Our dealers fit out unattended coffee kiosks, and they keep asking for something that does the barista's part: take a paper cup, hold it under the spout, set it down for the customer. I'd like us to build that ourselves, a six-axis collaborative robot arm with a cup gripper. We'd sell about 400 a year through those dealers, and parts and labour should stay under €9,000 each.

It has to carry 6 kg at the tool face, gripper included, with 900 mm of reach from the shoulder. The cups are 70 to 75 mm across where they're held and weigh up to 0.4 kg full. The stations spread over 160° around the arm. Empty-handed it should swing a quarter turn in a second, and it must return to a spot within ±0.1 mm. Customers can reach in, so it mustn't press on anyone with more than 140 N. It must hold still when the power fails, and we must be able to free someone who is trapped. Coffee and steam get everywhere: IP54, in rooms up to 40 °C. Two fitters lift it in, so keep it under 35 kg. A dealer must be able to swap a joint's electronics without taking the arm apart.

It bolts to the kiosk's frame with four M8 on a 170 mm circle. The counter is thin sheet with a 270 mm hole, its top 53 mm above that frame, and the hole has to end up covered. Under the counter there's 48 V from our control cabinet and air at 5 bar. Dealers will want other tools too, so the tool face is ISO 9409-1-50-4-M6, with two M8 sockets giving 24 V, 3 A in all. We have our own welding, milling, printing, turning and electronics assembly, and steady suppliers for sheet metal, rubber, forgings, castings of every kind, extrusions, plastic moulding, gears, heat treatment and finishing.

## Design

**What a stretched arm asks of the shoulder**

The worst case is the arm held level with 6 kg at 900 mm. The load alone gives 6 × 9.81 × 0.9 = 53 Nm. I estimate 19.2 kg of links past the shoulder, centred about 0.45 m out, which adds 85 Nm. J2 must therefore hold 138 Nm. The elbow needs about 55 Nm and the wrist bend less than 15 Nm. Weight far out costs most, so the wrist decides the rest of the arm.

The links are 411 mm from shoulder to elbow, 368 mm on to the wrist and 121 mm to the tool face, 900 mm together.

**Two drive sizes**

Six separate drives would multiply parts at 400 arms a year. One size throughout is the cheap answer, but the large drive's bought parts weigh 2.4 kg against 1.0 kg for the small. Three large drives in the wrist axes would add 1.4 × 9.81 × (0.41 + 0.78 + 0.78) = 27 Nm at J2, which then fails. So J1 to J3 share a large module and J4 to J6 a small one.

Each uses a strain wave gear, which has no backlash to spoil ±0.1 mm and leaves a hole through the middle. The large gear is size 25, good for 140 Nm mean and 204 Nm repeated. Size 32 would last longer, but at Ø142 it needs a drum of about Ø156 instead of Ø124, with more weight at the elbow. The thin margin stays open until the links are weighed: if J2 then needs over 140 Nm, they must get lighter or it takes the size 32.

| | Large | Small |
|---|---|---|
| Motor × 101 | 2.0 Nm → 202 Nm | 0.44 Nm → 44 Nm |
| Rated joint torque | 140 Nm (J3 110) | 28 Nm |
| Brake × 101 | 202 Nm | 50 Nm |

The difference between the first two rows covers gear losses. At J2's 150°/s the motor turns at 2,525 rpm and the joint gives 140 × 2.62 = 367 W; gear losses come on top, within the motor's 630 W.

For the quarter turn, the stretched, loaded arm has about 12 kg·m² with the rotor's share. At 140 Nm it reaches 150°/s in 0.22 s, so 90° takes about 0.82 s.

**No play between motor and mesh**

The frameless motor sits in a turned 6061 housing. Tight pilots, 0.01 mm over size, lead from that housing to the gear's brim, on to the crossed roller bearing and to the circular spline. Only the roller bearing centres the drive in the casting. One encoder reads the motor. A stainless tube through the hollow shaft brings the output angle back to a second.

**Feeling a hand**

Reading contact from motor current costs nothing, but the large drive may lose 202 − 140 = 62 Nm in its gear. At 0.4 m from the joint that hides 155 N, more than the 140 N allowed. So every joint gets a torque sensor after the gear: a 7075 ring with four slit spokes. At 200 Nm each large spoke carries 1.45 kN on two beams of 4.5 × 12 mm, a mean shear of 13 MPa. Bending adds up to 725 × 4.5 / 40.5 = 80 MPa at the slit's ends, and the arm's tilting moment comes on top, so the spokes' fatigue strength has still to be worked out. Its rim is also the spigot that enters the next link.

**Links as cast tees**

Each joint housing is a drum with a short branch. Milling these from solid wastes most of the block, and die-casting tools for seven shapes would not pay at these numbers. Cored sand castings in A356, ordered in T6 temper, give the hollow that turns from drum to branch. Three of the six housings are the same casting. The upper arm's 4 mm wall sees only about 9 MPa at its Ø88 waist under 200 Nm, where the alloy endures about 60 MPa.

The forearm is S-shaped. A straight one would put the tool axis 121 mm beside J4, and a level load would twist that joint with 7 Nm. With the bend, the three wrist axes meet in one point.

Every link joins through the same collar in one of two sizes: a spigot, a dowel for angle, and radial countersunk screws. At 200 Nm each of the twelve M4 in a large collar takes 333 N. Moulded half bands hide them. Bands and caps are moulded in PC-ABS, since 18 bands and six caps per arm repay their moulds; the caps are drawn along their screw axes.

**Leads inside, air outside**

The harness runs through all six shafts as loose cores, which can twist. Its lengths come finished and plug into each drive board, and a slit rubber grip at each shaft's mouth keeps pulls off the plugs.

The air tubes can't join them. The small shaft's tube has a 10 mm bore, and two 4 mm tubes would leave too little room for the cores. They run outside through guides, with loops across the joints. The price is limited travel while they are fitted. J1 turns ±100°, and the elbow must stay bent by at least 80°, which cuts the reach to √(411² + 368² + 2 × 411 × 368 × cos 80°) + 121 = 718 mm. The other joints have limits too.

**Holding a paper cup**

The kiosk has air, so a bought angular air gripper keeps a motor and its electronics away from the steam. Its 20 mm bore, on the rod side at 5 bar, pulls 132 N. Shared by two levers of 14 mm, that gives 0.92 Nm each, or 10 N at the cup 93 mm out. With a friction of 0.5 the pair holds 10 N against a full cup's 4 N. Six silicone sleeves on two curved fingers close round a 72 mm circle; open, the tips stand about 98 mm apart.

**Through the counter**

The cast foot is Ø196 and drops through the hole. A Ø310 stainless plate covers the hole with 20 mm to spare all round. It is in two halves, because a whole ring could not come off past the arm to bare the bolts.

**Building it and opening it again**

Motor and gear go in from each housing's output side, the output encoder and the drive board from the cap side. The arm is built outward from the base. Drive boards lie under the caps with the plugs of all their leads on top. A dealer undoes four cap screws, at J1 through plugged holes in the lid, then unplugs the board and undoes four posts.

Splashes meet a foam gasket under each cap and at the three fixed collars, and a lip seal with a side lip at each turning joint.

**Check against the brief**

The model that follows doesn't yet have the longer air loops, the base cover's gasket, the latching air valve with its non-return valve, the light curtain with its speed limit and the release plungers asked for here, and can't be released without them.

- 6 kg at 900 mm: to be tested on the bare arm, where J2 holds 138 of 140 Nm by estimated masses. Missed with the air tubes on, which leave about 720 mm of reach. Their loops at shoulder, elbow and wrist must grow until the arm can stretch, and be tried for snagging. For a load centred 100 mm beyond the face, the data sheet and the controller allow 5 kg (134 Nm).
- Cups: 70 to 75 mm met by geometry, as the fingers open to 98 mm and can each close about 8 mm past the 72 mm circle; grip on wet paper to be tested.
- 160° of stations: met, 200° with the air tubes on.
- Quarter turn in a second: about 0.82 s by calculation, to be tested. The arm must make it drawn in, clear of the customers' opening, where it has to go slower.
- ±0.1 mm, IP54 and running in a 40 °C room: to be tested. The base cover has no gasket yet and must get one first.
- 140 N: missed at full speed. The stretched, loaded arm carries ½ × 12 × 2.62² = 41 J and, braked with 200 Nm, still runs on 0.2 rad in a level swing, 185 mm at the tool face. Coming down, its weight takes 138 of the 200 Nm, and it runs on up to 41 / 62 = 0.66 rad, about 0.6 m. That takes 12 × 2.62 / 62 = 0.5 s, in which a hand at 1.6 m/s gets 0.8 m in. A light curtain at the customers' opening must slow the arm in time, to a speed found by test. Close to the opening, and in every downward move, it must never go faster.
- Power failure: met at standstill, the brakes hold 202 Nm against 138 Nm. How far a moving arm runs on is to be tested. The cup stays held only with a latching air valve behind a non-return valve, which must come with the arm and go under the counter; the model still leaves the valve to the kiosk. The grip lasts until the shut-in air falls from 5 to about 2 bar, where the fingers still hold 10 × 2 / 5 = 4 N. How long that takes is to be tested.
- Freeing a person: to be tested where the joints' processors work; a separate supply lets the brakes go from the pendant. Missed where a processor is dead, since that joint's cap must come off first. Each drive board's release button works only on the separate supply, and needs a sealed plunger through the cap. Places for the plungers have to be found among the plugs and leads, at J1 past the light board and at J6 past the keys. Under full load a joint should sink at about 10°/s.
- Under 35 kg: met, 29.4 kg with gripper and plate.
- Swapping electronics: met, though a new drive board must be given its turn count and the joint's torque calibration. The torque circuit sits on the drive board, because inside the collar it could be reached only by parting the joint. The small torque board there carries no circuit and only joins the gauge leads to those through the shaft. That makes a long way for a weak signal, to be tested for noise.
- Frame bolts, counter height, covered hole, 48 V, 5 bar and tool face: met. The foot has four 9 mm holes on 170 mm, the plate's underside lies 56 − 3 = 53 mm up, and the tool face has its four M6 on 50 mm.
- 24 V, 3 A: provided, each socket cut off above 1.5 A. I estimate the tool board near 85 °C in a 40 °C room, to be tested.
- €9,000: not costed. Two shared drive modules, one repeated housing and sand castings serve it, but suppliers' prices and our hours must be added up before release.

Two weak spots remain. The size 25 gear's torque for nominal life is about 87 Nm, so constant work at full stretch shortens its life, at 138 Nm to (87 / 138)³, a quarter. Its hours under a kiosk's real duty must be calculated, and a larger gear taken if they fall short. There are also no hard stops; the controller alone limits travel. Unless those limits are proven as a safety function, the joints must get stops.

design.py (build123d, millimetres) builds the pieces and their assembly, and ends with product, the parts list, where each made piece names the folder of its shop programs. Its other words: bodies: what moves as one, the first standing still; joins: how the copies of a body hold; joints: a tree, each at 0 in the pose drawn; stops: copies that meet at the end of a range; loops: pins that close a linkage; couples: gears, screws, belts and cables; cables: drawn only; order: each copy with the way it comes from, and how far; show: about six seconds of the product at work; stands: false if it is held, hung or bolted down; mounted: what a wall, door or bench holds; along: threaded on before the wire is fixed; carries: the load of its use; yearly: how many are made in a year; spec: the ratings, loads, sizes and flows of such a product; drives: what moves each axis; tools: tool points with their payload. Part 1 of 4:

FILE: design.py
"""Six-axis collaborative arm (6 kg, 900 mm) with an air gripper for cups, as it stands in a coffee kiosk.

Each joint has a frame of its own: z runs from the housing's output face to its cap, and x points to its branch.
"""
import functools
import math
from collections import defaultdict
from typing import NamedTuple

from build123d import *


# ---------------------------------------------------------------- axes and pose
SHOULDER_HEIGHT, UPPER_ARM, FOREARM, WRIST = 135, 411, 368, 121
POSE = {"J1": 0, "J2": 16, "J3": 125, "J4": -20, "J5": 112, "J6": 0}  # from the upright arm
TRAVEL = {"J1": 360, "J2": 360, "J3": 150, "J4": 360, "J5": 360, "J6": 360}  # each way; the controller keeps the links off each other and off the counter
DRESSED = {"J1": (-100, 100), "J2": (-45, 25), "J3": (80, 140), "J4": (-45, 70), "J5": (15, 120), "J6": (-90, 90)}  # safety limits while the air tubes are fitted
RATIO = 101  # 200 and 202 teeth, flexspline held

# ---------------------------------------------------------------- fits and screws
SLIP, WIDE_SLIP = 0.03, 0.1  # off the diameter of a spigot that centres, and of one that only guides
CAST_SLIP = 0.06  # H7/f7: off a wide spigot that enters the bore of a link
DRAW = 0.1  # a collar's countersinks lie so much lower than their threads, and draw the spigot onto the floor
BOND = 0.06  # off the diameter of a glued seat
TIGHT = 0.01  # on the diameter of a k5 bearing seat or gear pilot, or of an m6 pin; off the bore that a bearing is pressed into
PRESS = 0.025  # on the diameter of a p6 seat
SEAL_GRIP, LIP_GRIP = 0.2, 0.5  # on the diameters of a lip seal, before it is fitted
SIDE_LIP_T, SIDE_LIP_GRIP = 1.4, 0.5  # an output seal's side lip, and how far the collar bends it back
LEAD = 0.5  # lead-in chamfer
EDGE_BREAK = 0.5  # on the cut edges of a casting that a hand meets
GAP = 0.6  # between faces that turn past each other
CLEAR = {2: 2.4, 2.5: 2.9, 3: 3.4, 4: 4.5, 5: 5.5, 6: 6.6, 8: 9}
HEAD = {2: 3.8, 2.5: 4.5, 3: 5.5, 4: 7, 5: 8.5, 6: 10}  # ISO 4762
COUNTERBORE = {2.5: 5, 3: 6, 4: 8, 5: 9.5, 6: 11, 8: 16}
COUNTERSINK = 2.24  # ISO 10642: head to thread
SUNK = 0.3  # a head lies so far under its face
DOWEL_D, HUB_PIN_D, DOWEL_L = 3, 4, 10
PIN_SEAT, PIN_DEPTH = DOWEL_L / 2, 5.5  # a dowel is pressed to the floor of one hole, and slips into a deeper one that is reamed SLIP over
HUB_SLOT_L = 5  # the torque sensor takes its pins in radial slots: snug against turning, free in their distance
CLIP_T, CLIP_W, CLIP_DEPTH, CLIP_GROOVE, CLIP_LAND = 1.2, 1.75, 0.4, 1.25, 1.5  # flat snap rings
CORD, GLAND_W, GLAND_DEPTH = 1.5, 2.1, 1.15  # O-ring, squeezed 20%
# Screws in metal go in with medium thread locker, which also seals the threads that open into a gear's grease, and the countersinks of the collars.
# It must not wet PC-ABS: screws through a cap or band have a dry nylon patch instead, and the collars are wiped clean before their bands go on.


def polar(r, angle, centre=(0, 0)):
    return centre[0] + r * math.cos(math.radians(angle)), centre[1] + r * math.sin(math.radians(angle))


# ---------------------------------------------------------------- the two drive modules
class Plug(NamedTuple):
    """The sizes of a socket with its plug in. It lies flat on its board, and the wires leave along x."""
    piece: str
    long: float
    wide: float
    high: float
    rows: int  # of three pins
    pitch: float
    hole: float


PLUG_NOSE, SHROUD_WALL, SHROUD_SHARE = 3, 0.5, 0.4  # ahead of the pins; the socket's wall, and its share of the length
CONTROL_PLUG = Plug("Control socket", 12, 7, 5, 2, 2, 0.8)


class Large:
    """Base, shoulder and elbow."""
    name, gear_size = "Large", 25
    rim_r, band_w, socket_d, throat_d, clock_r = 58, 13, 100, 84, 46.5
    radial_n, radial_m, radial_l = 12, 4, 12
    sensor_hub_d, sensor_rim_d, spoke_w, slit_w, slit_l, window_r = 56, 82, 13, 4, 9, 3.5
    hub_n, hub_m, hub_l, hub_pcd, hub_start, dowel_angle, pilot_d = 8, 5, 16, 44, 22.5, 0, 22
    flange_d, flange_t, seal_d, seal_w = 90, 10, 112, 8
    gear_d, race_d, spline_d, cup_d, spline_t, race_t, brim_t = 110, 88, 85, 62, 10, 22, 3
    gear_n, gear_m, gear_pcd, gear_l, out_n, out_pcd, out_l = 12, 4, 102, 40, 16, 77, 25
    motor_d, nose_d, ledge_t, room_d, mouth_d = 92, 44, 11, 111, 113
    stator_d, stator_bore, stack, rotor_bore = 76, 46, 26, 30
    bearing, bearing_bore, bearing_d, bearing_w, inner_ring_d, web_d, shield_t = "6805", 25, 37, 7, 28.8, 30.5, 8
    lip_d, lip_w, tip_d, tip_seal_d, tip_seal_w = 32, 4, 22, 28, 4
    shaft_bore, cam_seat, brake_seat, ring_seat, flat = 19, 24, 24, 22, 0.8
    tube_d, tube_wall, tube_seat, tube_bearing, tube_bearing_d, tang_angle = 18, 1.5, 17, "6703", 23, 45
    brake_d, brake_t, brake_pcd, brake_start, brake_l = 70, 18, 63, 0, 25
    ring_d, motor_ring_d, carrier_bore = 44, 60, 74
    pillars = ((17, 24), (-22, 32), (-22, -32), (17, -24))
    board_d, board_flat, board_hole, cap_post, lead_y, lead_way = 88, 41, 18, 6, 42, 18
    core_d, motor_lead_d, lane, leg_l, heat_pad, heat_pad_y = 2.6, 2.2, 2.5, 40, (22, 26), 24
    power_plug = Plug("Power socket", 17, 12.5, 5.5, 1, 4, 2.2)
    plugs = {"power tube": (0, -37, 90), "power branch": (26, 0, 0), "motor": (0, 21, 90), "control tube": (-29, 2, 0), "control branch": (29, -12, 0),
             "brake": (15, 34, 66), "encoder": (-19, -15, 0), "torque": (15, 11, 36), "extra": (-14, 13, 135), "thermistor": (-14, 37, 90),
             "power wrist": (-14, -27, 65)}  # x, y, heading
    motor = "frameless servo motor 76 x 26, 48 V 630 W, 2.0 Nm at 12 A, 3.0 Nm at 18 A, thermistor in the winding"
    gear_rating = "140 Nm mean, 204 Nm repeated, 369 Nm momentary"
    brake = "spring-applied brake 70 x 18, 48 V 9 W, 2 Nm"
    grams = {"stator": 470, "rotor": 130, "wave generator": 130, "flexspline": 120, "circular spline": 185,
             "output bearing inner": 405, "output bearing outer": 475, "brake": 370, "brake disc": 30, "motor": 32, "output": 17, "seal": 48}


class Small:
    """The three wrist axes."""
    name, gear_size = "Small", 17
    rim_r, band_w, socket_d, throat_d, clock_r = 43, 10, 72, 58, 33
    radial_n, radial_m, radial_l = 8, 3, 10
    sensor_hub_d, sensor_rim_d, spoke_w, slit_w, slit_l, window_r = 41, 59, 8, 2.5, 6.5, 2.5
    hub_n, hub_m, hub_l, hub_pcd, hub_start, dowel_angle, pilot_d = 6, 4, 12, 31, 0, 30, 16
    flange_d, flange_t, seal_d, seal_w = 65, 8, 82, 7
    gear_d, race_d, spline_d, cup_d, spline_t, race_t, brim_t = 80, 63, 60, 43, 6.5, 17.5, 2.5
    gear_n, gear_m, gear_pcd, gear_l, out_n, out_pcd, out_l = 12, 3, 74, 30, 16, 54, 16
    motor_d, nose_d, ledge_t, room_d, mouth_d = 65, 33, 9, 80, 82
    stator_d, stator_bore, stack, rotor_bore = 50, 32, 14, 24
    bearing, bearing_bore, bearing_d, bearing_w, inner_ring_d, web_d, shield_t = "6704", 20, 27, 4, 22.8, 24.5, 7
    lip_d, lip_w, tip_d, tip_seal_d, tip_seal_w = 26, 4, 17, 23, 3
    shaft_bore, cam_seat, brake_seat, ring_seat, flat = 14, 19, 19, 17, 0.6
    tube_d, tube_wall, tube_seat, tube_bearing, tube_bearing_d, tang_angle = 13, 1.5, 12, "6701", 18, 160
    brake_d, brake_t, brake_pcd, brake_start, brake_l = 50, 14, 42, 60, 20
    ring_d, motor_ring_d, carrier_bore = 30, 46, 51
    pillars = ((14, 18), (-21, 26), (-21, -26), (14, -18))
    board_d, board_flat, board_hole, cap_post, lead_y, lead_way = 67, 28, 13, 10, 31, 14
    core_d, motor_lead_d, lane, leg_l, heat_pad, heat_pad_y = 1.8, 1.5, 1.8, 35, (15, 19), 18
    power_plug = Plug("Small power socket", 13, 8.2, 4, 1, 2.7, 1.3)
    plugs = {"power tube": (0, -28, 90), "power branch": (18.5, 0, 0), "motor": (0, 16, 90), "control tube": (-28, 1.5, 0), "control branch": (15.5, -9.5, 0),
             "brake": (14.5, 26, 60), "encoder": (-14, -11, 0), "torque": (13, 9.5, 90), "extra": (-14, 13, 135), "thermistor": (-12, 28, 90)}
    motor = "frameless servo motor 50 x 14, 48 V 170 W, 0.44 Nm at 4 A, 0.88 Nm at 8 A, thermistor in the winding"
    gear_rating = "51 Nm mean, 70 Nm repeated, 143 Nm momentary"
    brake = "spring-applied brake 50 x 14, 48 V 5 W, 0.5 Nm"
    grams = {"stator": 145, "rotor": 36, "wave generator": 46, "flexspline": 50, "circular spline": 65,
             "output bearing inner": 194, "output bearing outer": 240, "brake": 140, "brake disc": 12, "motor": 21, "output": 8, "seal": 27}


FLANGE_Z, HUB_Z, PILOT_L, RECESS, SEAL_Z = 0.5, -1, 5, 2, 2  # output flange
TANG_W, TANG_L, TANG_SLOT_DEPTH = 4, 1.5, 1.8  # the cable tube's tang, and the flange's slot for it
PILOT_Z = HUB_Z - PILOT_L
TUBE_Z = PILOT_Z + TANG_L
FLEX_SKIN, FLEX_ROOM, BRIM_PILOT_W, BRIM_PILOT_L = 0.5, 0.8, 2, 1.5  # the flexspline's wall, the room behind its diaphragm, and its pilot
GRIP_T, GRIP_SQUEEZE, GRIP_SLIT = 4, 0.2, 0.8  # the rubber grip that anchors the leads at a collar
MOTOR_FLANGE_T, WINDING, SHIELD_PILOT, PRELOAD_GAP, WEB_T, LAND_L = 5, 4.5, 1.5, 1, 2.5, 7
NOTCH_W, NOTCH_DEPTH, SHIELD_TAP_DEPTH, SHIELD_ANGLES = 8, 6, 9, (60, 120, 240, 300)  # the notch lets the motor leads out
CARRIER_T, CARRIER_RELIEF, LEG_ANGLES, LEG_LAND, LEG_SEAT, STACKER_WINDOW = 5, 1, (30, 150, 210, 330), 5, 6, (14, 8)
BOARD_T, THIN_BOARD_T, EAR_R, BOARD_LIFT, HEAT_PAD_T, TUBE_BEARING_W = 1.6, 1.0, 4, 3, 3.5, 4
SHORT_POST, POST, LONG_POST, POST_AF, STUD_L = 6, 10, 16, 5.5, 10
TORQUE_BOARD_D, TORQUE_BOARD_HOLE, TORQUE_SCREWS, SPACER_T = 42, 14, ((0, 15), (0, -15)), 2
GAUGE_ANGLES, GAUGE_PAD_R, GAUGE_PAD_ANGLE = (90, 270, 0, 180), 18, 24  # two bridges, each on opposite spokes, so that side forces cancel
RING_T, RING_GAP, RING_PLAY, RING_FLAT, LINER_WALL = 5, 1.5, 1, 0.25, 0.25  # encoder rings
SET_SCREW_L, THERMISTOR_PLUG = 6, (3, 4, 5)
SIGNAL_PLUG, BRAKE_PLUG, STACKER, GAUGE = (4, 8, 5), (3.5, 5.5, 5), (4, 8, (CARRIER_RELIEF + CARRIER_T + BOARD_LIFT) / 2), (5, 2, 0.2)
CONTROL_D, SIGNAL_D, PAIR_D = 3, 1.6, 1.1  # six twisted cores, a sensor's or brake's lead, and a thin pair
BEND, ARCH_SLOPE = 3.05, 50  # a lead's least radius in diameters, and how steeply its slack arches
TORQUE_PLUG, CAP_PLUG = (16, 0), (7.5, 6)
CAP_LOOP = ((24, 10, 11), (24, -10, 11), (-9, -10, 6), (-9, CAP_PLUG[1], 4))  # corners of a cap's slack lead above the plugs: the cap lifts clear to be unplugged

for m in (Large, Small):  # where each part begins along the axis
    m.sensor_z = -m.band_w
    m.radial_z = m.band_w / 2  # above the socket's floor
    m.tip_z = m.flange_t - m.tip_seal_w - 2
    m.cam_z = m.flange_t + 1
    m.race_z = m.flange_t + m.spline_t
    m.brim_z = m.race_z + m.race_t
    m.motor_z = m.brim_z + m.brim_t
    m.ledge_z = m.motor_z + MOTOR_FLANGE_T
    m.wall_z = m.ledge_z + 1
    m.front_z = m.wall_z - CLIP_LAND - CLIP_GROOVE - m.bearing_w
    m.nose_z = m.front_z - WEB_T - m.lip_w - LEAD
    m.stack_z = m.wall_z + WINDING + 1.5
    m.rear_z = m.stack_z + m.stack + WINDING + 1
    m.shield_z = m.rear_z + SHIELD_PILOT
    m.brake_z = m.shield_z + m.shield_t
    m.carrier_z = m.brake_z - SHIELD_PILOT
    m.hub_z = m.brake_z + m.brake_t + 0.5
    m.shaft_end = m.hub_z + RING_T
    m.ring_z = m.shaft_end + RING_PLAY
    m.encoder_z = m.ring_z + RING_T + RING_GAP
    m.deck_z = m.encoder_z + BOARD_T + CARRIER_RELIEF
    m.tube_end = m.deck_z + CARRIER_T
    m.board_z = m.tube_end + BOARD_LIFT
    m.boss_z = m.board_z + BOARD_T + m.cap_post
    m.spline_seat = m.spline_d + TIGHT + SLIP  # the output flange slips onto the bought spline, so no press bears on the rollers
    m.ledge_d, m.shield_r, m.lead_r = m.motor_d + 1, (m.stator_d + m.motor_d) / 4, m.stator_d / 2 + 2
    m.shield_screws, m.legs, m.ears = ([polar(m.shield_r, a) for a in angles] for angles in (SHIELD_ANGLES, LEG_ANGLES, (0, 180)))
    m.flat_plugs = {name: CONTROL_PLUG if name.startswith("control") else m.power_plug for name in m.plugs if name.startswith(("control", "power", "motor"))}
    m.torque_lanes = [polar(side * (SIGNAL_D + 0.2) / 2, 135, (m.lane, m.lane)) for side in (1, -1)]
Large.flat_plugs["power wrist"] = Small.power_plug  # the wrist's thin lead fits this fused socket only
UPRIGHT_PLUGS = {"brake": "Brake socket", "torque": "Signal socket", "extra": "Signal socket", "thermistor": "Thermistor socket"}


# ---------------------------------------------------------------- housings and caps
class Cap(NamedTuple):
    drive: type
    seam_z: float  # where the slanted seam crosses the axis
    rim_r: float
    top_r: float
    height: float
    shift: float  # of the top, toward the branch
    window_r: float = 0
    boss_angles: tuple = ()


class Housing(NamedTuple):
    cap: Cap
    branch: type  # the module size that its branch takes
    belly_r: float
    branch_z: float
    branch_x: float
    seam_z: float


SLANT, CAP_WALL, CAP_EDGE, CAP_CROWN, BEAD_H, BEAD_STEP = 17, 2.5, 7, 0.8, 5, 2
GASKET_T, GASKET_SET, GASKET_W = 2.5, 1.7, 3.2  # closed-cell foam
COLLAR_GASKET_T, LID_HOLE = 0.9, 5.2
CAP_BOSS_D, CAP_RECESS_D, DRAFT = 9.2, 6.2, 0.75
CAP_LIP_T, CAP_LIP_L, CAP_LIP_PLAY, MOUTH_DEPTH = 1.6, 3, 0.1, 23  # the lip that locates a cap in its casting
BOARD_BOSS_D, BOARD_BOSS_OUT, BOARD_DEPTH, TAPPING_PILOT, PILOT_DEPTH = 5.4, 4.5, 8, 1.7, 6
LARGE_CAP = Cap(Large, 114, 60, 41, 53, 5)
SMALL_CAP = Cap(Small, 96, 44.5, 31.5, 56, 5.5)
LIGHT_CAP = LARGE_CAP._replace(top_r=45, height=43, window_r=21, boss_angles=(90, 270))
BUTTON_CAP = SMALL_CAP._replace(window_r=21, boss_angles=(60, 180, 300))
LIGHT_RING_H, LID_H, LID_R = 6, 4, 42.5
DECK_ROUND = 0.6  # inside the light cap, where its deck meets its side, as a share of the wall
KEYS, KEY_H, KEY_GAP, CENTRE_KEY_R, KEY_RING_R, SWITCH_H = 5, 1.5, 1.6, 6.5, 14, 2.1
PAD_PEG, PAD_SQUEEZE, KEY_PLAY = (-16, 0), 0.45, 0.3
ARM_HOUSING = Housing(LARGE_CAP, Large, 62, 66, 66, LARGE_CAP.seam_z)
ELBOW_HOUSING = Housing(SMALL_CAP, Large, 46.5, 59, 60, SMALL_CAP.seam_z + LONG_POST - POST)
WRIST_HOUSING = Housing(SMALL_CAP, Small, 46.5, 54, 51, SMALL_CAP.seam_z)
HEAD_HOUSING = Housing(SMALL_CAP, Small, 46.5, 60, 57, SMALL_CAP.seam_z)
BAND_T, BAND_PLAY, BAND_M = 2, 0.2, 2.5
CAST_WALL, GEAR_WALL = 4, 4

# ---------------------------------------------------------------- base, arm tubes and tool flange
BASE_H = SHOULDER_HEIGHT - ARM_HOUSING.branch_z - Large.band_w
FOOT_D, FOOT_T, FOOT_PCD, FOOT_PIN_D, BASE_ROOT_R, BASE_TOP_R, BASE_ROOM_R = 196, 14, 170, 5, 66, 63, 54
COVER_D, COVER_T, COVER_RECESS, COVER_PCD, SPOTFACE = 132, 2, 6, 121, 2
COVER_SEAT_D = COVER_D + 1
INLET_Z, INLET_Y, INLET_W, INLET_M, INLET_L = 33, 67, 32, 20, 14
PLATE_D, PLATE_T, PLATE_BORE = 310, 3, 2 * Large.rim_r + 1
PLATE_BREAK = 0.2  # along rim and seam, on both faces
PLATE_Z = BASE_H - PLATE_T
PLATE_SEAM, PLATE_GAP, GROMMET_R, GROMMET_HOLE = 45, 0.1, 117, 20  # the plate is in two halves, which meet at the grommet
GROMMET_AT = polar(GROMMET_R, PLATE_SEAM)
RIB_ANGLES, RIB_W, PLATE_PIN_R, PLATE_PIN_D, PLATE_PIN_L, PLATE_PIN_HOLE = (65, 115), 10, 84, 4, 6, 4.3  # from the plate's seam
EARTH_AT, EARTH_FACE, EARTH_WASHER = (0, -85), 14, (5.3, 10, 1)
ARM_L = UPPER_ARM - 2 * ARM_HOUSING.branch_x
ARM_ENDS = (Pos(), Pos(0, 0, ARM_L) * Rot(180, 0, 0))
ARM_WAIST_R, ARM_WAIST_L = 44, 30
ARM_FLARE = ((57.5, 20), (51.5, 37), (46.5, 62), (44.5, 95))  # radius, distance from the end
FORE_OFFSET = HEAD_HOUSING.branch_x + Small.band_w + WRIST_HOUSING.branch_z
FORE_L = FOREARM - ELBOW_HOUSING.branch_z - WRIST_HOUSING.branch_x - 2 * Small.band_w
FORE_NECK_R, FORE_BEND_R, FORE_BEND, FORE_FLARE = 28.5, 105, 40, 85
TOOL_D, TOOL_T, TOOL_PROUD, TOOL_PCD, TOOL_RECESS_D, TOOL_RECESS, TOOL_PIN_D = 63, 10, 6, 50, 31.5, 6, 6  # ISO 9409-1-50-4-M6
TOOL_H8 = 0.02  # off the register, to the middle of its tolerance
BELL_L = WRIST - HEAD_HOUSING.branch_z - Small.band_w - TOOL_PROUD
BELL_R, BELL_ROOT_R, BELL_SKIRT, BELL_FLARE, BELL_ROOM_R, BELL_DEPTH = 34.5, 41.5, 3, 24, 29, 32
TOOL_SOCKET_ANGLES, TOOL_SOCKET_Z, TOOL_SOCKET_R, TOOL_SOCKET_FACE = (185, 225), -12, 34, 13
TOOL_BOARD_D, TOOL_POSTS, TOOL_DOWELS = 55, ((20, 0), (-20, 0)), [polar(TOOL_PCD / 2, a) for a in (100, 285)]
TOOL_POWER, TOOL_CONTROL, TOOL_PLUGS = (0, 22, -90), (2, -21, 90), ((-13, 8), (-10, -13))

# ---------------------------------------------------------------- gripper and air line
ADAPTER_D, ADAPTER_T, ADAPTER_SPIGOT, ADAPTER_SEAT = 68, 12, 4, 5
GRIPPER_W, GRIPPER_T, GRIPPER_TOP = 50, 28, 85
BRACKET_T, BRACKET_FOOT, BRACKET_SCREWS, BRACKET_PINS = 10, 12, ((10, 0), (-10, 0)), ((0, 8), (0, -8))
GRIPPER_Z = ADAPTER_T + BRACKET_FOOT
GRIPPER_SCREW_X, GRIPPER_SCREW_Z, PORT_Y, PORT_Z, SIDE_HOLE_Z = 17.5, 52, 7, 44, 31
PIVOT_X, PIVOT_Z, OPEN, SHUT, PISTON_D, ROD_D = 14, 77, 15, -5, 20, 8
PIN_Z = PIVOT_Z + PIVOT_X * math.tan(math.radians(OPEN))
STROKE = round(PIN_Z - PIVOT_Z - PIVOT_X * math.tan(math.radians(SHUT)), 1)
LEVER_W, LEVER_FACE, LEVER_END, FINGER_SCREWS = 8, 1, 32, (19, 28)
FINGER_W, FINGER_T, FINGER_R, FINGER_CENTRE, FINGER_TIP = 16, 8, 42, (-PIVOT_X, 93), 68
LEVER_SLOT_W = LEVER_W + WIDE_SLIP
ROOT_IN, ROOT_OUT, ROOT_START, KNEE = -7, 10, 13, 47
SLEEVE_ANGLES, SLEEVE_L, SLEEVE_T, SLEEVE_GRIP = (-36, 3, 55), 9, 2, 0.6
VALVE_OUT, VALVE_DROP = 15, 18
CLAMP_T, CLAMP_W, CLAMP_GAP, CLAMP_SEAT, CLAMP_TUBE_ANGLE = 10, 9, 0.5, 9, 50
GUIDE_L, GUIDE_W, GUIDE_H = 22, 9, 12
AIR_D, AIR_HOLE, AIR_PITCH = 4, 5, 11  # the tubes slide in their guides
AIR_FLOOR, AIR_SLOPE = BASE_H + 7, 55  # they leave the grommet aslant and lie low, so that the shoulder swings over them
TIE_W, TIE_T, TIE_HEAD = 2.5, 1, 4.5


# ================================================================ helpers
UP, DOWN = (Align.CENTER, Align.CENTER, Align.MIN), (Align.CENTER, Align.CENTER, Align.MAX)
OUTWARD = (Align.MIN, Align.CENTER, Align.MIN)


def bearing_of(point):
    return math.degrees(math.atan2(point[1], point[0]))


def circle_of(pcd, count, start=None):
    """Points of a bolt circle; they straddle the x axis unless a start angle is given."""
    return [polar(pcd / 2, (180 / count if start is None else start) + 360 * k / count) for k in range(count)]


def on_top(points, z):
    return Locations(*[Pos(x, y, z) for x, y in points])


def from_below(points, z):
    return Locations(*[Pos(x, y, z) * Rot(180, 0, 0) for x, y in points])


def radial(r, z, angle):
    """A place on a cylinder, its z pointing outward."""
    return Rot(0, 0, angle) * Pos(r, 0, z) * Rot(0, 90, 0)


def radial_angles(m):
    return [(k + 0.5) * 360 / m.radial_n for k in range(m.radial_n)]


def chamfered(profile):
    """Corners (r, z) of a half section; a third number breaks that corner."""
    points = []
    for before, corner, after in zip(profile[-1:] + profile[:-1], profile, profile[1:] + profile[:1]):
        if len(corner) == 2:
            points.append(corner)
            continue
        for other in (before, after):
            share = corner[2] / math.dist(corner[:2], other[:2])
            points.append(tuple(c + (o - c) * share for c, o in zip(corner[:2], other)))
    return points


def half_section(profile):
    with BuildSketch(Plane.XZ) as section:
        with BuildLine():
            Polyline(*chamfered(profile), close=True)
        make_face()
    return section.sketch


def ring_section(bore, d, z0, z1):
    return half_section([(bore / 2, z0), (d / 2, z0), (d / 2, z1), (bore / 2, z1)])


def rims(part, *places):
    """The edges that run through these points."""
    return [part.edges().sort_by_distance(at)[0] for at in places]


def make_ring(bore, d, length):
    with BuildPart() as ring:
        revolve(ring_section(bore, d, 0, length))
    return ring.part


def eared_disc(d, hole, ears, ear_r=EAR_R, root_r=1.5):
    """A disc with an arm out to each point that lies near or past its edge."""
    with BuildSketch() as outline:
        Circle(d / 2)
        for x, y in ears:
            past = math.hypot(x, y) - d / 2
            if past > 1.5:
                SlotCenterPoint((x / 2, y / 2), (x, y), 2 * ear_r)
            elif past + ear_r > 0.5:
                with Locations((x, y)):
                    Circle(ear_r)
        roots = [v for v in outline.vertices() if abs(math.hypot(v.X, v.Y) - d / 2) < 1e-4 and abs(v.Y) > 1e-4]
        if roots:
            fillet(roots, root_r)
        if hole:
            Circle(hole / 2, mode=Mode.SUBTRACT)
    return outline.sketch


@functools.cache
def collar(m):
    """The socket that takes a spigot, standing on z = 0: radial screws all round, and two threads for the band that hides them"""
    r, top = m.rim_r - BAND_T, m.band_w - GAP
    with BuildPart() as socket:
        revolve(half_section([(m.socket_d / 2, 0), (r, 0), (r, top), (m.socket_d / 2, top, LEAD)]))
        with Locations(*[radial(r + 1, m.radial_z - DRAW, a) for a in radial_angles(m)]):
            CounterSinkHole(CLEAR[m.radial_m] / 2, COUNTERSINK * m.radial_m / 2 + SUNK + DRAW + 1, 10, 90)
        with Locations(*[radial(r, m.radial_z, a) for a in (90, 270)]):
            Hole(BAND_M / 2, 10)
    return socket.part


def clock_pin(m):
    """The dowel in a collar's floor, which lets the spigot in at one angle only"""
    return Pos(m.clock_r, 0, 0)


@functools.cache
def spigot(m):
    """The end of an arm tube that enters a collar, standing on z = 0"""
    r = (m.socket_d - CAST_SLIP) / 2
    with BuildPart() as end:
        revolve(half_section([(m.sensor_rim_d / 2, 0), (r, 0, LEAD), (r, m.band_w), (m.sensor_rim_d / 2, m.band_w)]))
        with Locations(*[radial(r, m.radial_z, a) for a in radial_angles(m)]):
            Hole(m.radial_m / 2, 12)
        with Locations(clock_pin(m)):
            Hole((DOWEL_D + SLIP) / 2, PIN_DEPTH)
    return end.part


# ================================================================ cast links
def branch(h):
    """The floor of a housing's socket, z pointing out of it."""
    return radial(h.branch_x, h.branch_z, 0)


def seam(z):
    return Pos(0, 0, z) * Rot(0, -SLANT, 0)


def drum_section(h, z):
    """Half a circle at the back; toward the branch half an ellipse, drawn out so far that the drum flows into the branch's round end."""
    m, along = h.cap.drive, z - h.branch_z
    end_r, span = (m.rim_r, h.branch_z) if along < 0 else (h.cap.rim_r, h.seam_z - h.branch_z)
    r = h.belly_r - (h.belly_r - end_r) * ((along / span) ** 2 if along < 0 else math.sin(math.pi / 2 * min(along / span, 1)) ** 2)
    reach = r
    if h.branch is m:
        reach = h.branch_x * r / math.sqrt(r ** 2 - m.rim_r ** 2 + along ** 2)
        blend = 6
        reach = max(reach, r) + max(0, blend - abs(reach - r)) ** 2 / (4 * blend)
    corners = [(0, -r), (reach, -r), (reach, 0), (reach, r), (0, r), (-r, r), (-r, 0), (-r, -r), (0, -r)]
    return Wire([Edge.make_bezier(*[(x, y, z) for x, y in corners[k:k + 3]], weights=[1, math.sqrt(0.5), 1]) for k in (0, 2, 4, 6)])


@functools.cache
def housing_skin(h):
    """The outside of a housing, running a little past its output face and its seam."""
    first, last, steps = -5, h.seam_z + 26, 36
    drum = Solid.make_loft([drum_section(h, first + (last - first) * k / steps) for k in range(steps + 1)])
    with BuildPart() as skin:
        add(drum)
        if h.branch is h.cap.drive:
            split(bisect_by=Plane(branch(h)), keep=Keep.BOTTOM)
        else:  # the elbow's branch is wider than its drum
            with BuildSketch(Plane.XZ):
                with BuildLine():
                    flare = Spline((0, h.branch_z - 44), (25, h.branch_z - 45.5), (45, h.branch_z - 51), (h.branch_x, h.branch_z - h.branch.rim_r))
                    Polyline(flare @ 1, (h.branch_x, h.branch_z), (0, h.branch_z), flare @ 0)
                make_face()
            revolve(axis=Axis((0, 0, h.branch_z), (1, 0, 0)))
    return skin.part


def housing_room(h, stock=0):
    """The hollow of a housing: gear bore, ledge, motor room and the way into the branch. A wall keeps the gear bore whole all round"""
    m, b = h.cap.drive, h.branch
    bore, ledge, room, back = m.gear_d / 2 - stock, m.ledge_d / 2 - stock, m.room_d / 2, m.ledge_z + m.ledge_t
    way, mouth, mouth_z = min(b.throat_d / 2, room - 3), room - stock / 2, h.seam_z - MOUTH_DEPTH
    with BuildPart() as hollow:
        with BuildSketch(Plane.XY.offset(h.branch_z)):
            Polygon((0, 0), (h.branch_x + 40, 0), (h.branch_x + 40, b.throat_d / 2), (h.branch_x - 8, b.throat_d / 2), (25, way), (0, way), align=None)
        revolve(axis=Axis((0, 0, h.branch_z), (1, 0, 0)))
        revolve(ring_section(0, m.gear_d + 2 * GEAR_WALL, 0, back), mode=Mode.SUBTRACT)
        revolve(half_section([(0, -25), (bore, -25), (bore, m.ledge_z - stock), (ledge, m.ledge_z - stock), (ledge, back),
                              (room, back, 1), (room, mouth_z), (mouth, mouth_z + 1), (mouth, h.seam_z + 45), (0, h.seam_z + 45)]))
    return hollow.part


def gear_bore_profile(m):
    """Seat and shoulder of the output seal, gear bore, and the ledge's bore, in which the motor's O-ring seals"""
    shoulder, back = SEAL_Z + m.seal_w, m.ledge_z + m.ledge_t + 1
    return [(m.seal_d / 2 + 0.3, 0), (m.seal_d / 2, 0.8), (m.seal_d / 2, shoulder), (m.gear_d / 2, shoulder, 0.3), (m.gear_d / 2, m.ledge_z),
            (m.ledge_d / 2 + LEAD, m.ledge_z), (m.ledge_d / 2, m.ledge_z + 1.5), (m.ledge_d / 2, back)]


def make_housing(h):
    m, skin, room, socket = h.cap.drive, housing_skin(h), housing_room(h), collar(h.branch)
    bores = gear_bore_profile(m)
    with BuildPart() as housing:
        add(skin)
        split(bisect_by=Plane.XY, keep=Keep.TOP)
        split(bisect_by=Plane(seam(h.seam_z)), keep=Keep.BOTTOM)
        add(room, mode=Mode.SUBTRACT)
        revolve(half_section([(0, 0), *bores, (0, bores[-1][1])]), mode=Mode.SUBTRACT)
        with Locations((0, 0, h.seam_z)):
            Hole(m.mouth_d / 2, MOUTH_DEPTH)
        with Locations(branch(h)):
            add(socket)
            with Locations(clock_pin(h.branch)):
                Hole(DOWEL_D / 2, PIN_SEAT)
        with on_top(circle_of(m.gear_pcd, m.gear_n), m.ledge_z):
            Cylinder(m.gear_m / 2, m.ledge_t + 1, align=UP, mode=Mode.SUBTRACT)
    return housing.part


def make_arm_housing():
    return make_housing(ARM_HOUSING)


def make_elbow_housing():
    return make_housing(ELBOW_HOUSING)


def make_wrist_housing():
    return make_housing(WRIST_HOUSING)


def make_head_housing():
    return make_housing(HEAD_HOUSING)


def base_body(stock=0):
    """Foot, cone, the lug for the inlet, and four ribs, on which the counter plate lies"""
    with BuildPart() as body:
        revolve(half_section([(0, -stock), (FOOT_D / 2 + 1.25 * stock, -stock), (FOOT_D / 2 + stock, FOOT_T), (BASE_ROOT_R, FOOT_T), (BASE_TOP_R, BASE_H), (0, BASE_H)]))
        fillet(body.edges().sort_by_distance((BASE_ROOT_R, 5, FOOT_T))[0], 3)
        with BuildSketch(Plane.XY.offset(FOOT_T - 1)):
            Rectangle(INLET_W + 14, INLET_Y + 3, align=(Align.CENTER, Align.MIN))
        extrude(amount=INLET_Z + INLET_W / 2 - FOOT_T + 2, taper=2)
        for pin in plate_pins():
            with BuildSketch(Plane(Pos(0, 0, PLATE_Z + stock) * Rot(0, 0, bearing_of(pin)))):
                SlotCenterPoint(((BASE_TOP_R + PLATE_PIN_R - 2) / 2, 0), (PLATE_PIN_R, 0), RIB_W)
            extrude(amount=FOOT_T - 1 - PLATE_Z - stock, taper=-1.5)
    return body.part


def plate_pins():
    return [polar(PLATE_PIN_R, PLATE_SEAM + half + angle) for half in (0, 180) for angle in RIB_ANGLES]


def base_room(stock=0):
    return half_section([(0, -25), (BASE_ROOM_R, -25), (BASE_ROOM_R, COVER_RECESS + 2), (BASE_ROOM_R - 1, BASE_H - 16), (Large.throat_d / 2, BASE_H - 7),
                         (Large.throat_d / 2, BASE_H + 40), (0, BASE_H + 40)])


def make_base():
    body, socket = base_body(), collar(Large)
    with BuildPart() as base:
        add(body)
        revolve(base_room(), mode=Mode.SUBTRACT)
        Cylinder(COVER_SEAT_D / 2, COVER_RECESS, align=UP, mode=Mode.SUBTRACT)
        with Locations((0, 0, BASE_H)):
            add(socket)
            with Locations(clock_pin(Large)):
                Hole(DOWEL_D / 2, PIN_SEAT)
        revolve(ring_section(2 * Large.rim_r, FOOT_D, PLATE_Z, BASE_H), mode=Mode.SUBTRACT)
        chamfer(rims(base, (0, FOOT_D / 2, 0), (0, FOOT_D / 2, FOOT_T), (0, COVER_SEAT_D / 2, 0), (0, Large.rim_r, BASE_H)), EDGE_BREAK)
        with on_top(plate_pins(), PLATE_Z):
            Hole(PLATE_PIN_HOLE / 2, PLATE_PIN_L + 1)
        with on_top([EARTH_AT], FOOT_T):
            CounterBoreHole(2.5, EARTH_FACE / 2, SPOTFACE, FOOT_T)
        with on_top(circle_of(FOOT_PCD, 4), FOOT_T):
            CounterBoreHole(CLEAR[8] / 2, COUNTERBORE[8] / 2, SPOTFACE, FOOT_T)
        with on_top(circle_of(FOOT_PCD, 2, 0), FOOT_T):
            Hole(FOOT_PIN_D / 2, FOOT_T)
        with on_top(circle_of(COVER_PCD, 4), COVER_RECESS):
            Hole(1.5, 10)
        with Locations(radial(INLET_Y + 5, INLET_Z, 90)):
            CounterBoreHole(INLET_M / 2, INLET_W / 2 - 1, 5, 32)
    return base.part


def upper_arm_section(wall=0):
    """The waisted tube between its two bands, or with a wall its hollow."""
    mouth = Large.sensor_rim_d / 2
    flare = [(r - wall, z) for r, z in ARM_FLARE[bool(wall):]] + [(ARM_WAIST_R - wall, (ARM_L - ARM_WAIST_L) / 2)]
    end = [(0, -25), (mouth, -25), (mouth, Large.band_w + 6)] if wall else [(0, Large.band_w), (Large.rim_r, Large.band_w)]
    with BuildSketch(Plane.XZ) as section:
        with BuildLine():
            Polyline(*end, flare[0])
            Spline(*flare)
            mirror(about=Plane.XZ.offset(-ARM_L / 2))
            for r, z in (end[0], flare[-1]):
                Line((r, z), (r, ARM_L - z))
        make_face()
    return section.sketch


def make_upper_arm():
    end = spigot(Large)
    with BuildPart() as arm:
        revolve(upper_arm_section())
        revolve(upper_arm_section(CAST_WALL), mode=Mode.SUBTRACT)
        with Locations(*ARM_ENDS):
            add(end)
    return arm.part


FORE_ARC = FORE_BEND_R * math.radians(FORE_BEND)
FORE_SLOPE = (FORE_OFFSET - 2 * FORE_BEND_R * (1 - math.cos(math.radians(FORE_BEND)))) / math.sin(math.radians(FORE_BEND))
FORE_STUB = (FORE_L - 2 * FORE_BEND_R * math.sin(math.radians(FORE_BEND)) - FORE_SLOPE * math.cos(math.radians(FORE_BEND))) / 2
FORE_RUN = 2 * FORE_STUB + 2 * FORE_ARC + FORE_SLOPE
FORE_END = Pos(-FORE_OFFSET, 0, -FORE_L - Small.band_w)


def along_forearm(s):
    """The section s along the forearm's centre line: a stub, a bend, a slope, a bend back and a stub."""
    place = Location()
    for length, hand in ((FORE_STUB, 0), (FORE_ARC, 1), (FORE_SLOPE, 0), (FORE_ARC, -1), (FORE_STUB, 0)):
        step, s = min(s, length), max(s - length, 0)
        bend = Pos(-hand * FORE_BEND_R, 0, 0) * Rot(0, hand * math.degrees(step / FORE_BEND_R), 0) * Pos(hand * FORE_BEND_R, 0, 0)
        place = place * (bend if hand else Pos(0, 0, -step))
    return place


@functools.cache
def forearm_body(hollow=False):
    """The hollow follows the outside, and narrows to the throat at both ends."""
    sections, steps = [], 20
    for s in (FORE_RUN * k / steps for k in range(steps + 1)):
        from_end = min(s, FORE_RUN - s)
        swell = max(0, 1 - from_end / FORE_FLARE)
        r = FORE_NECK_R + (Small.rim_r - FORE_NECK_R) * swell ** 2 * (2 - swell)
        sections.append(Wire.make_circle(min(r - CAST_WALL, Small.throat_d / 2 + from_end / 8) if hollow else r, Plane(along_forearm(s))))
    return Solid.make_loft(sections)


def make_forearm():
    outside, inside, socket, end = forearm_body(), forearm_body(True), collar(Small), spigot(Small)
    with BuildPart() as arm:
        add(outside)
        chamfer(arm.faces().filter_by(GeomType.PLANE).edges(), EDGE_BREAK)
        add(inside, mode=Mode.SUBTRACT)
        add(socket)
        with Locations(clock_pin(Small)):
            Hole(DOWEL_D / 2, PIN_SEAT)
        with Locations(FORE_END):
            add(end)
    return arm.part


# ================================================================ caps and bands
def cap_oval(c, r, height, crown=0):
    """A section of a cap, parallel to the seam: the drum's slanted cut at the rim, a circle at the top."""
    rise = max(0, (height - BEAD_H) / (c.height - BEAD_H))
    stretch = 1 + (1 / math.cos(math.radians(SLANT)) - 1) * max(1 - rise, 1e-3)
    lean = min(height, BEAD_H) * math.tan(math.radians(SLANT))
    return Wire([Edge.make_ellipse(r * stretch + crown, r + crown, Plane(seam(0) * Pos(lean + (c.shift - lean) * rise + crown, 0, height)))])


def cap_top(c):
    return seam(0) * Pos(c.shift, 0, c.height)


def cap_board(c):
    """The light board lies on its cap's deck, and the button board hangs under the pad."""
    return cap_top(c) * Pos(0, 0, 0 if c is LIGHT_CAP else -BOARD_DEPTH - THIN_BOARD_T)


def board_bosses(c):
    return [polar(c.window_r + BOARD_BOSS_OUT, a) for a in c.boss_angles]


@functools.cache
def cap_body(c, wall=0):
    """Bead, crowned cone and rounded top; with a wall, the room inside. The origin is where the seam crosses the axis."""
    foot, top = BEAD_H + 3, c.height - wall
    foot_r, top_r = c.rim_r - BEAD_STEP - wall, c.top_r - 0.7 * wall
    bead = [cap_oval(c, c.rim_r - wall, GASKET_SET - bool(wall)), cap_oval(c, c.rim_r - wall - 0.1, BEAD_H), cap_oval(c, foot_r, foot)]
    edge = DECK_ROUND * wall if c is LIGHT_CAP else CAP_EDGE - 0.7 * wall  # outside, the light cap's deck is flat to its rim, for the light ring
    side = 1 - edge / math.hypot(foot_r - top_r, top - foot)  # the share of the cone below the rounding
    on_cone = lambda share, inward=0: cap_oval(c, foot_r + (top_r - foot_r) * share - inward, foot + (top - foot) * share, 4 * CAP_CROWN * share * (1 - share))
    with BuildPart() as body:
        add(Solid.make_loft([on_cone(0), on_cone(side / 2), on_cone(side)]))
        if edge:
            add(Solid.make_loft([on_cone(side + (1 - side) * t * (1.85 - 0.85 * t), edge * t * t) for t in (0, 0.25, 0.5, 0.75, 1)]))
        add(Solid.make_loft(bead, ruled=True))
    return body.part


def cap_recesses(c):
    """The wells that the cap screws lie in."""
    floor, length = c.drive.boss_z - c.seam_z + CAP_WALL, 60
    with BuildPart() as wells:
        with on_top(c.drive.pillars, floor):
            Cone(CAP_RECESS_D / 2, CAP_RECESS_D / 2 + length * math.tan(math.radians(DRAFT)), length, align=UP)
    return wells.part


def cap_bosses(c):
    """Bosses that reach down to the module's pillars, and those of a board under the window"""
    length, within = 60, cap_body(c, CAP_WALL / 2)
    flare = length * math.tan(math.radians(DRAFT))
    with BuildPart() as bosses:
        if c.window_r:
            seat, mid_thread = cap_top(c) * Pos(0, 0, -BOARD_DEPTH), 4 if c is LIGHT_CAP else 2
            with Locations(*[(seat * Pos(x, y, mid_thread)).position - Vector(0, 0, BOARD_DEPTH) for x, y in board_bosses(c)]):
                Cone(BOARD_BOSS_D / 2, BOARD_BOSS_D / 2 + flare, length, align=UP)
            split(bisect_by=Plane(seat), keep=Keep.TOP)
        with on_top(c.drive.pillars, c.drive.boss_z - c.seam_z):
            Cone(CAP_BOSS_D / 2, CAP_BOSS_D / 2 + flare, length, align=UP)
        for at in c.drive.pillars:
            if c.rim_r - math.hypot(*at) < 1.5 * CAP_BOSS_D:  # so near the wall that a web ties it in
                with BuildSketch(Plane(Pos(*at, c.drive.boss_z - c.seam_z) * Rot(0, 0, bearing_of(at)))):
                    Rectangle(CAP_BOSS_D, CAP_RECESS_D, align=(Align.MIN, Align.CENTER))
                extrude(amount=length, taper=-DRAFT)
        add(within, mode=Mode.INTERSECT)
    return bosses.part


def cap_lip(c):
    """Enters the casting's mouth, so that knocks and pushes on the cap go into the casting"""
    r, rise = c.drive.mouth_d / 2 - CAP_LIP_PLAY, c.height
    lean = math.tan(math.radians(DRAFT))
    oval = lambda r, z: Wire([Edge.make_ellipse(r / math.cos(math.radians(SLANT)), r, Plane(seam(z)))])
    outside = Solid.make_loft([oval(r - 0.4, -CAP_LIP_L), oval(r - 2 * lean, -2), oval(r + rise * lean, rise)], ruled=True)
    inside = Solid.make_loft([oval(r - CAP_LIP_T - z * lean, z) for z in (-CAP_LIP_L - 1, rise + 1)], ruled=True)
    within = cap_body(c, CAP_WALL / 2) + Solid.make_loft([oval(c.rim_r - 1, z) for z in (-CAP_LIP_L - 1, GASKET_SET)], ruled=True)
    with BuildPart() as lip:
        add(outside)
        add(inside, mode=Mode.SUBTRACT)
        add(within, mode=Mode.INTERSECT)
    return lip.part


def cap_window(c):
    with BuildPart() as window:
        with Locations(cap_top(c)):
            Cone(c.window_r + CAP_WALL * math.tan(math.radians(SLANT + 2)), c.window_r, CAP_WALL, align=DOWN)
    return window.part


def make_cap(c):
    outside, inside, lip, bosses, wells = cap_body(c), cap_body(c, CAP_WALL), cap_lip(c), cap_bosses(c), cap_recesses(c)
    with BuildPart() as cap:
        add(outside)
        add(inside, mode=Mode.SUBTRACT)
        add(lip)
        add(bosses)
        add(wells, mode=Mode.SUBTRACT)
        with on_top(c.drive.pillars, c.drive.boss_z - c.seam_z):
            Cylinder(CLEAR[3] / 2, CAP_WALL, align=UP, mode=Mode.SUBTRACT)
        if c.window_r:
            add(cap_window(c), mode=Mode.SUBTRACT)
            with Locations(cap_top(c)), on_top(board_bosses(c), -PILOT_DEPTH if c is LIGHT_CAP else -BOARD_DEPTH):
                Cylinder(TAPPING_PILOT / 2, PILOT_DEPTH, align=UP, mode=Mode.SUBTRACT)
    return cap.part


def make_gasket(c):
    stretch, r = 1 / math.cos(math.radians(SLANT)), c.rim_r - 0.3
    with BuildPart() as gasket:
        with BuildSketch():
            Ellipse(r * stretch, r)
            Ellipse(r * stretch - GASKET_W, r - GASKET_W, mode=Mode.SUBTRACT)
        extrude(amount=GASKET_T)
    return gasket.part


def make_collar_gasket(m):
    """Closed-cell foam, squeezed by a third between a collar and the shoulder of an arm tube"""
    return make_ring(m.socket_d + 2 * LEAD, 2 * (m.rim_r - BAND_T), COLLAR_GASKET_T)


def make_light_ring():
    r = LIGHT_CAP.top_r
    with BuildPart() as ring:
        revolve(half_section([(r - CAP_WALL, 0), (r, 0), (r, 1.5), (LID_R, LIGHT_RING_H), (LID_R - CAP_WALL, LIGHT_RING_H), (LID_R - CAP_WALL, LIGHT_RING_H - 2)]))
    return ring.part


def lid_holes():
    """Where the axes of the cap screws pass through the lid."""
    c, slant = LIGHT_CAP, math.radians(SLANT)
    height = c.height + LIGHT_RING_H + LID_H - CAP_WALL / 2
    return [((x + height * math.sin(slant)) / math.cos(slant) - c.shift, y) for x, y in c.drive.pillars]


def make_light_lid():
    lip = LID_R - CAP_WALL - 0.1
    with BuildPart() as lid:
        revolve(half_section([(0, LID_H - CAP_WALL), (lip - 1.2, LID_H - CAP_WALL), (lip - 1.1, -1), (lip, -1), (lip, 0), (LID_R, 0), (LID_R - 0.1, LID_H), (0, LID_H)]))
        fillet(lid.edges().filter_by(GeomType.CIRCLE).sort_by(Axis.Z)[-1], 2.8)
        with on_top(lid_holes(), LID_H - CAP_WALL):
            Cylinder(LID_HOLE / 2, CAP_WALL, align=UP, mode=Mode.SUBTRACT)
    return lid.part


def key_places():
    return [(0, 0)] + circle_of(2 * KEY_RING_R, KEYS, 0)


def make_button_pad():
    """Six keys on a skin that fills the cap's window; its skirt is squeezed between the cap and the button board."""
    r, skin, foot = BUTTON_CAP.window_r, 1.2, -BOARD_DEPTH - PAD_SQUEEZE
    root = r + CAP_WALL * math.tan(math.radians(SLANT + 2))
    with BuildPart() as pad:
        revolve(half_section([(0, -skin), (r - 1.5, -skin), (r - 1, foot), (root + 0.6, foot), (root + 0.5, PAD_SQUEEZE - CAP_WALL),
                              (root + 0.2, PAD_SQUEEZE - CAP_WALL), (r, 0), (0, 0)]))
        with BuildSketch() as keys:
            Circle(r - 1)
            Circle(CENTRE_KEY_R + KEY_GAP, mode=Mode.SUBTRACT)
            with PolarLocations(KEY_RING_R, KEYS, 180 / KEYS):
                Rectangle(r, KEY_GAP, mode=Mode.SUBTRACT)
            fillet([v for v in keys.vertices() if abs(v.Y) > 1e-4], 2)
            Circle(CENTRE_KEY_R)
        extrude(amount=KEY_H)
        fillet(pad.edges().group_by(Axis.Z)[-1], 0.8)
        with on_top(key_places(), -skin):
            Cone(1.5, 2, BOARD_DEPTH - skin - SWITCH_H - KEY_PLAY, align=DOWN)
        with on_top([PAD_PEG], -skin):  # clocks the pad in a hole of the board
            Cone(1.1, 1.5, BOARD_DEPTH + THIN_BOARD_T - skin, align=DOWN)
    return pad.part


def make_band(m):
    """Half of the band that hides a collar's screws."""
    inner, top, draft = m.rim_r - BAND_T, m.band_w - GAP, m.band_w / 100
    with BuildPart() as band:
        revolve(half_section([(inner + draft, BAND_PLAY), (m.rim_r, BAND_PLAY), (m.rim_r - draft, top), (inner, top)]))
        split(bisect_by=Plane.XZ.offset(-BAND_PLAY / 2), keep=Keep.BOTTOM)
        with Locations(radial(m.rim_r + 1, m.radial_z, 90)):
            CounterSinkHole(CLEAR[BAND_M] / 2, COUNTERSINK * BAND_M / 2 + 1, 5, 90)
    return band.part


def make_base_cover():
    with BuildPart() as cover:
        Cylinder(COVER_D / 2, COVER_T, align=UP)
        with on_top(circle_of(COVER_PCD, 4), COVER_T):
            Hole(CLEAR[3] / 2)
    return cover.part

def make_counter_plate():
    """One half; the other is the same, turned over. Each lifts off with its two pins and slides out from under the arm, which bares the foot's bolts."""
    with BuildPart() as plate:
        Cylinder(PLATE_D / 2, PLATE_T, align=UP)
        split(bisect_by=Plane.XZ.offset(-PLATE_GAP), keep=Keep.BOTTOM)
        chamfer(plate.edges().filter_by(Plane.XY), PLATE_BREAK)
        Hole(PLATE_BORE / 2)
        with Locations((GROMMET_R, 0)):
            Hole(GROMMET_HOLE / 2)
    return plate.part


# ================================================================ made parts of a drive module
def motor_housing_profile(m):
    """Outside, the pilot that centres the motor in the flexspline's brim without play; the casting's bore only guides the flange.

    Inside, from the front: the seal's seat, a web that stops seal and fixed bearing, the bearing's seat and the stator's.
    """
    pilot, pilot_z, flange = (m.race_d + TIGHT) / 2, m.brim_z + FLEX_SKIN + FLEX_ROOM, (m.gear_d - WIDE_SLIP) / 2
    land, land_end, web_z = (m.ledge_d - WIDE_SLIP) / 2, m.ledge_z + LAND_L, m.front_z - WEB_T
    return [(m.lip_d / 2, m.nose_z, LEAD), (m.nose_d / 2, m.nose_z, LEAD), (m.nose_d / 2, pilot_z), (pilot, pilot_z, 0.3), (pilot, m.motor_z), (flange, m.motor_z, LEAD),
            (flange, m.ledge_z, LEAD), (land, m.ledge_z), (land, land_end), (m.motor_d / 2, land_end + 1), (m.motor_d / 2, m.shield_z, LEAD),
            (m.stator_d / 2, m.shield_z, LEAD), (m.stator_d / 2, m.stack_z), (m.stator_d / 2 - 1.5, m.stack_z), (m.stator_d / 2 - 1.5, m.wall_z),
            (m.bearing_d / 2, m.wall_z, 0.3), (m.bearing_d / 2, m.front_z), (m.web_d / 2, m.front_z), (m.web_d / 2, web_z), (m.lip_d / 2, web_z)]


def motor_housing_grooves(m):
    """For the O-ring, and for the snap ring behind the fixed bearing: diameters of land and floor, start and width."""
    land = m.ledge_d - WIDE_SLIP
    return [(land, land - 2 * GLAND_DEPTH, m.ledge_z + 3, GLAND_W), (m.bearing_d, m.bearing_d + 2 * CLIP_DEPTH, m.front_z + m.bearing_w, CLIP_GROOVE)]


def groove_section(land, floor, z, width):
    return ring_section(*sorted((floor, 2 * land - floor)), z, z + width)


def lead_notch(m, z):
    with BuildSketch(Plane.XY.offset(z)) as notch:
        SlotCenterPoint((0, m.motor_d / 2), (0, m.lead_r), NOTCH_W)
    return notch.sketch


def make_motor_housing(m):
    with BuildPart() as housing:
        revolve(half_section(motor_housing_profile(m)))
        for groove in motor_housing_grooves(m):
            revolve(groove_section(*groove), mode=Mode.SUBTRACT)
        with on_top(circle_of(m.gear_pcd, m.gear_n), m.ledge_z):
            Hole(CLEAR[m.gear_m] / 2, MOTOR_FLANGE_T)
        with on_top(m.shield_screws, m.shield_z):
            Hole(1.5, SHIELD_TAP_DEPTH + 1)
        extrude(lead_notch(m, m.shield_z), -NOTCH_DEPTH, mode=Mode.SUBTRACT)
    return housing.part


def end_shield_profile(m):
    """One pilot is pressed into the motor housing; the other carries the brake and centres the board carrier."""
    floor, pilot, boss = m.rear_z + m.bearing_w + PRELOAD_GAP, (m.stator_d + TIGHT) / 2, (m.carrier_bore - SLIP) / 2
    return [(m.bearing_d / 2, m.rear_z, LEAD), (pilot, m.rear_z, LEAD), (pilot, m.shield_z), (m.motor_d / 2, m.shield_z, LEAD), (m.motor_d / 2, m.carrier_z, LEAD),
            (boss, m.carrier_z), (boss, m.brake_z, 0.3), (m.web_d / 2, m.brake_z, LEAD), (m.web_d / 2, floor), (m.bearing_d / 2, floor)]


def make_end_shield(m):
    with BuildPart() as shield:
        revolve(half_section(end_shield_profile(m)))
        with on_top(m.shield_screws, m.brake_z):
            Hole(CLEAR[3] / 2)
        with on_top(circle_of(m.brake_pcd, 3, m.brake_start) + m.legs, m.brake_z):
            Hole(1.5)
        extrude(lead_notch(m, m.brake_z), m.rear_z - m.brake_z, mode=Mode.SUBTRACT)
    return shield.part


def motor_shaft_profile(m, stock=0):
    """From the front: the track of the tip seal, wave generator, seal and fixed bearing, rotor, floating bearing, brake disc, encoder ring."""
    journal, shoulder, seat, edge = (m.bearing_bore + TIGHT) / 2 + stock, m.inner_ring_d / 2, (m.rotor_bore - BOND) / 2, 0.3
    tip, cam, brake, ring = m.tip_d / 2 + stock, (m.cam_seat + TIGHT) / 2 + stock, (m.brake_seat - SLIP) / 2, (m.ring_seat - SLIP) / 2
    start, cam_start, cam_end, rotor_end = m.tip_z + GAP, m.cam_z - CLIP_LAND, m.cam_z + m.spline_t, m.stack_z + m.stack + 1
    return [(m.shaft_bore / 2, start, edge), (tip, start, LEAD), (tip, cam_start), (cam, cam_start, edge), (cam, cam_end), (journal - edge / 2, cam_end),
            (journal, cam_end + 2 * edge), (journal, m.front_z + m.bearing_w), (shoulder, m.front_z + m.bearing_w),
            (shoulder, m.stack_z - 3), (seat + 1.5, m.stack_z - 3, edge), (seat + 1.5, m.stack_z, edge), (seat, m.stack_z), (seat, rotor_end), (shoulder, rotor_end + 1),
            (shoulder, m.rear_z), (journal, m.rear_z), (journal, m.brake_z - 1), (brake, m.brake_z), (brake, m.hub_z, edge), (ring, m.hub_z),
            (ring, m.shaft_end, edge), (m.shaft_bore / 2, m.shaft_end, edge)]


def shaft_grooves(m):
    """For the snap rings in front of the wave generator and of the fixed bearing."""
    return [(d, d - 2 * CLIP_DEPTH, z, CLIP_GROOVE) for d, z in ((m.cam_seat, m.cam_z), (m.bearing_bore, m.front_z - CLIP_GROOVE))]


def shaft_flats(m):
    """The flats for the wave generator, the brake disc and the encoder ring's set screw: distance from the axis, start and end."""
    return [(m.cam_seat / 2 - m.flat, m.cam_z - CLIP_LAND, m.cam_z + m.spline_t - 1), (m.brake_seat / 2 - m.flat, m.brake_z + 2, m.hub_z),
            (m.ring_seat / 2 - RING_FLAT, m.hub_z + 0.5, m.shaft_end)]


def make_motor_shaft(m):
    with BuildPart() as shaft:
        revolve(half_section(motor_shaft_profile(m)))
        for groove in shaft_grooves(m):
            revolve(groove_section(*groove), mode=Mode.SUBTRACT)
        for x, start, end in shaft_flats(m):
            with Locations((x, 0, start)):
                Box(3, m.brake_seat, end - start, align=(Align.MIN, Align.CENTER, Align.MIN), mode=Mode.SUBTRACT)
    return shaft.part


def output_flange_profile(m):
    way, seat, pilot, back = m.tube_d / 2 - m.tube_wall, m.tube_seat / 2, (m.pilot_d - SLIP) / 2, m.flange_t + RECESS
    return [(way, PILOT_Z, 0.3), (pilot, PILOT_Z, LEAD), (pilot, HUB_Z), (m.sensor_hub_d / 2 - 1, HUB_Z), (m.sensor_hub_d / 2 - 1, FLANGE_Z),
            (m.flange_d / 2, FLANGE_Z, 1), (m.flange_d / 2, back, LEAD), (m.spline_seat / 2, back, LEAD), (m.spline_seat / 2, m.flange_t),
            (m.tip_seal_d / 2, m.flange_t, LEAD), (m.tip_seal_d / 2, m.tip_z), (seat, m.tip_z, 0.3), (seat, TUBE_Z), (way, TUBE_Z)]


def make_output_flange(m):
    with BuildPart() as flange:
        revolve(half_section(output_flange_profile(m)))
        with Locations(Pos(0, 0, PILOT_Z) * Rot(0, 0, m.tang_angle)):
            Box(m.pilot_d, TANG_W, TANG_SLOT_DEPTH, align=OUTWARD, mode=Mode.SUBTRACT)
        with from_below(circle_of(m.out_pcd, m.out_n), FLANGE_Z):
            CounterBoreHole(CLEAR[m.gear_m] / 2, COUNTERBORE[m.gear_m] / 2, m.gear_m + SUNK)
        with on_top(circle_of(m.hub_pcd, m.hub_n, m.hub_start), m.flange_t):
            Hole(m.hub_m / 2)
        with on_top(circle_of(m.hub_pcd, 2, m.dowel_angle), HUB_Z):
            Cylinder(HUB_PIN_D / 2, PIN_SEAT, align=UP, mode=Mode.SUBTRACT)
    return flange.part


def torque_sensor_profile(m):
    r = (m.socket_d - CAST_SLIP) / 2
    return [(m.pilot_d / 2, m.sensor_z, LEAD), (r, m.sensor_z, LEAD), (r, HUB_Z, LEAD), (m.pilot_d / 2, HUB_Z, LEAD)]


def sensor_windows(m):
    with BuildSketch() as windows:
        Circle(m.sensor_rim_d / 2)
        Circle(m.sensor_hub_d / 2, mode=Mode.SUBTRACT)
        with PolarLocations(0, 2, angular_range=180):
            Rectangle(m.socket_d, m.spoke_w, mode=Mode.SUBTRACT)
        fillet(windows.vertices(), m.window_r)
    return windows.sketch


def sensor_slits(m):
    with BuildSketch() as slits:
        with PolarLocations((m.sensor_hub_d + m.sensor_rim_d) / 4, 4):
            SlotOverall(m.slit_l, m.slit_w)
    return slits.sketch


def hub_slots(m):
    with BuildSketch(Plane.XY.offset(HUB_Z)) as slots:
        with PolarLocations(m.hub_pcd / 2, 2, m.dowel_angle):
            SlotOverall(HUB_SLOT_L, HUB_PIN_D)
    return slots.sketch
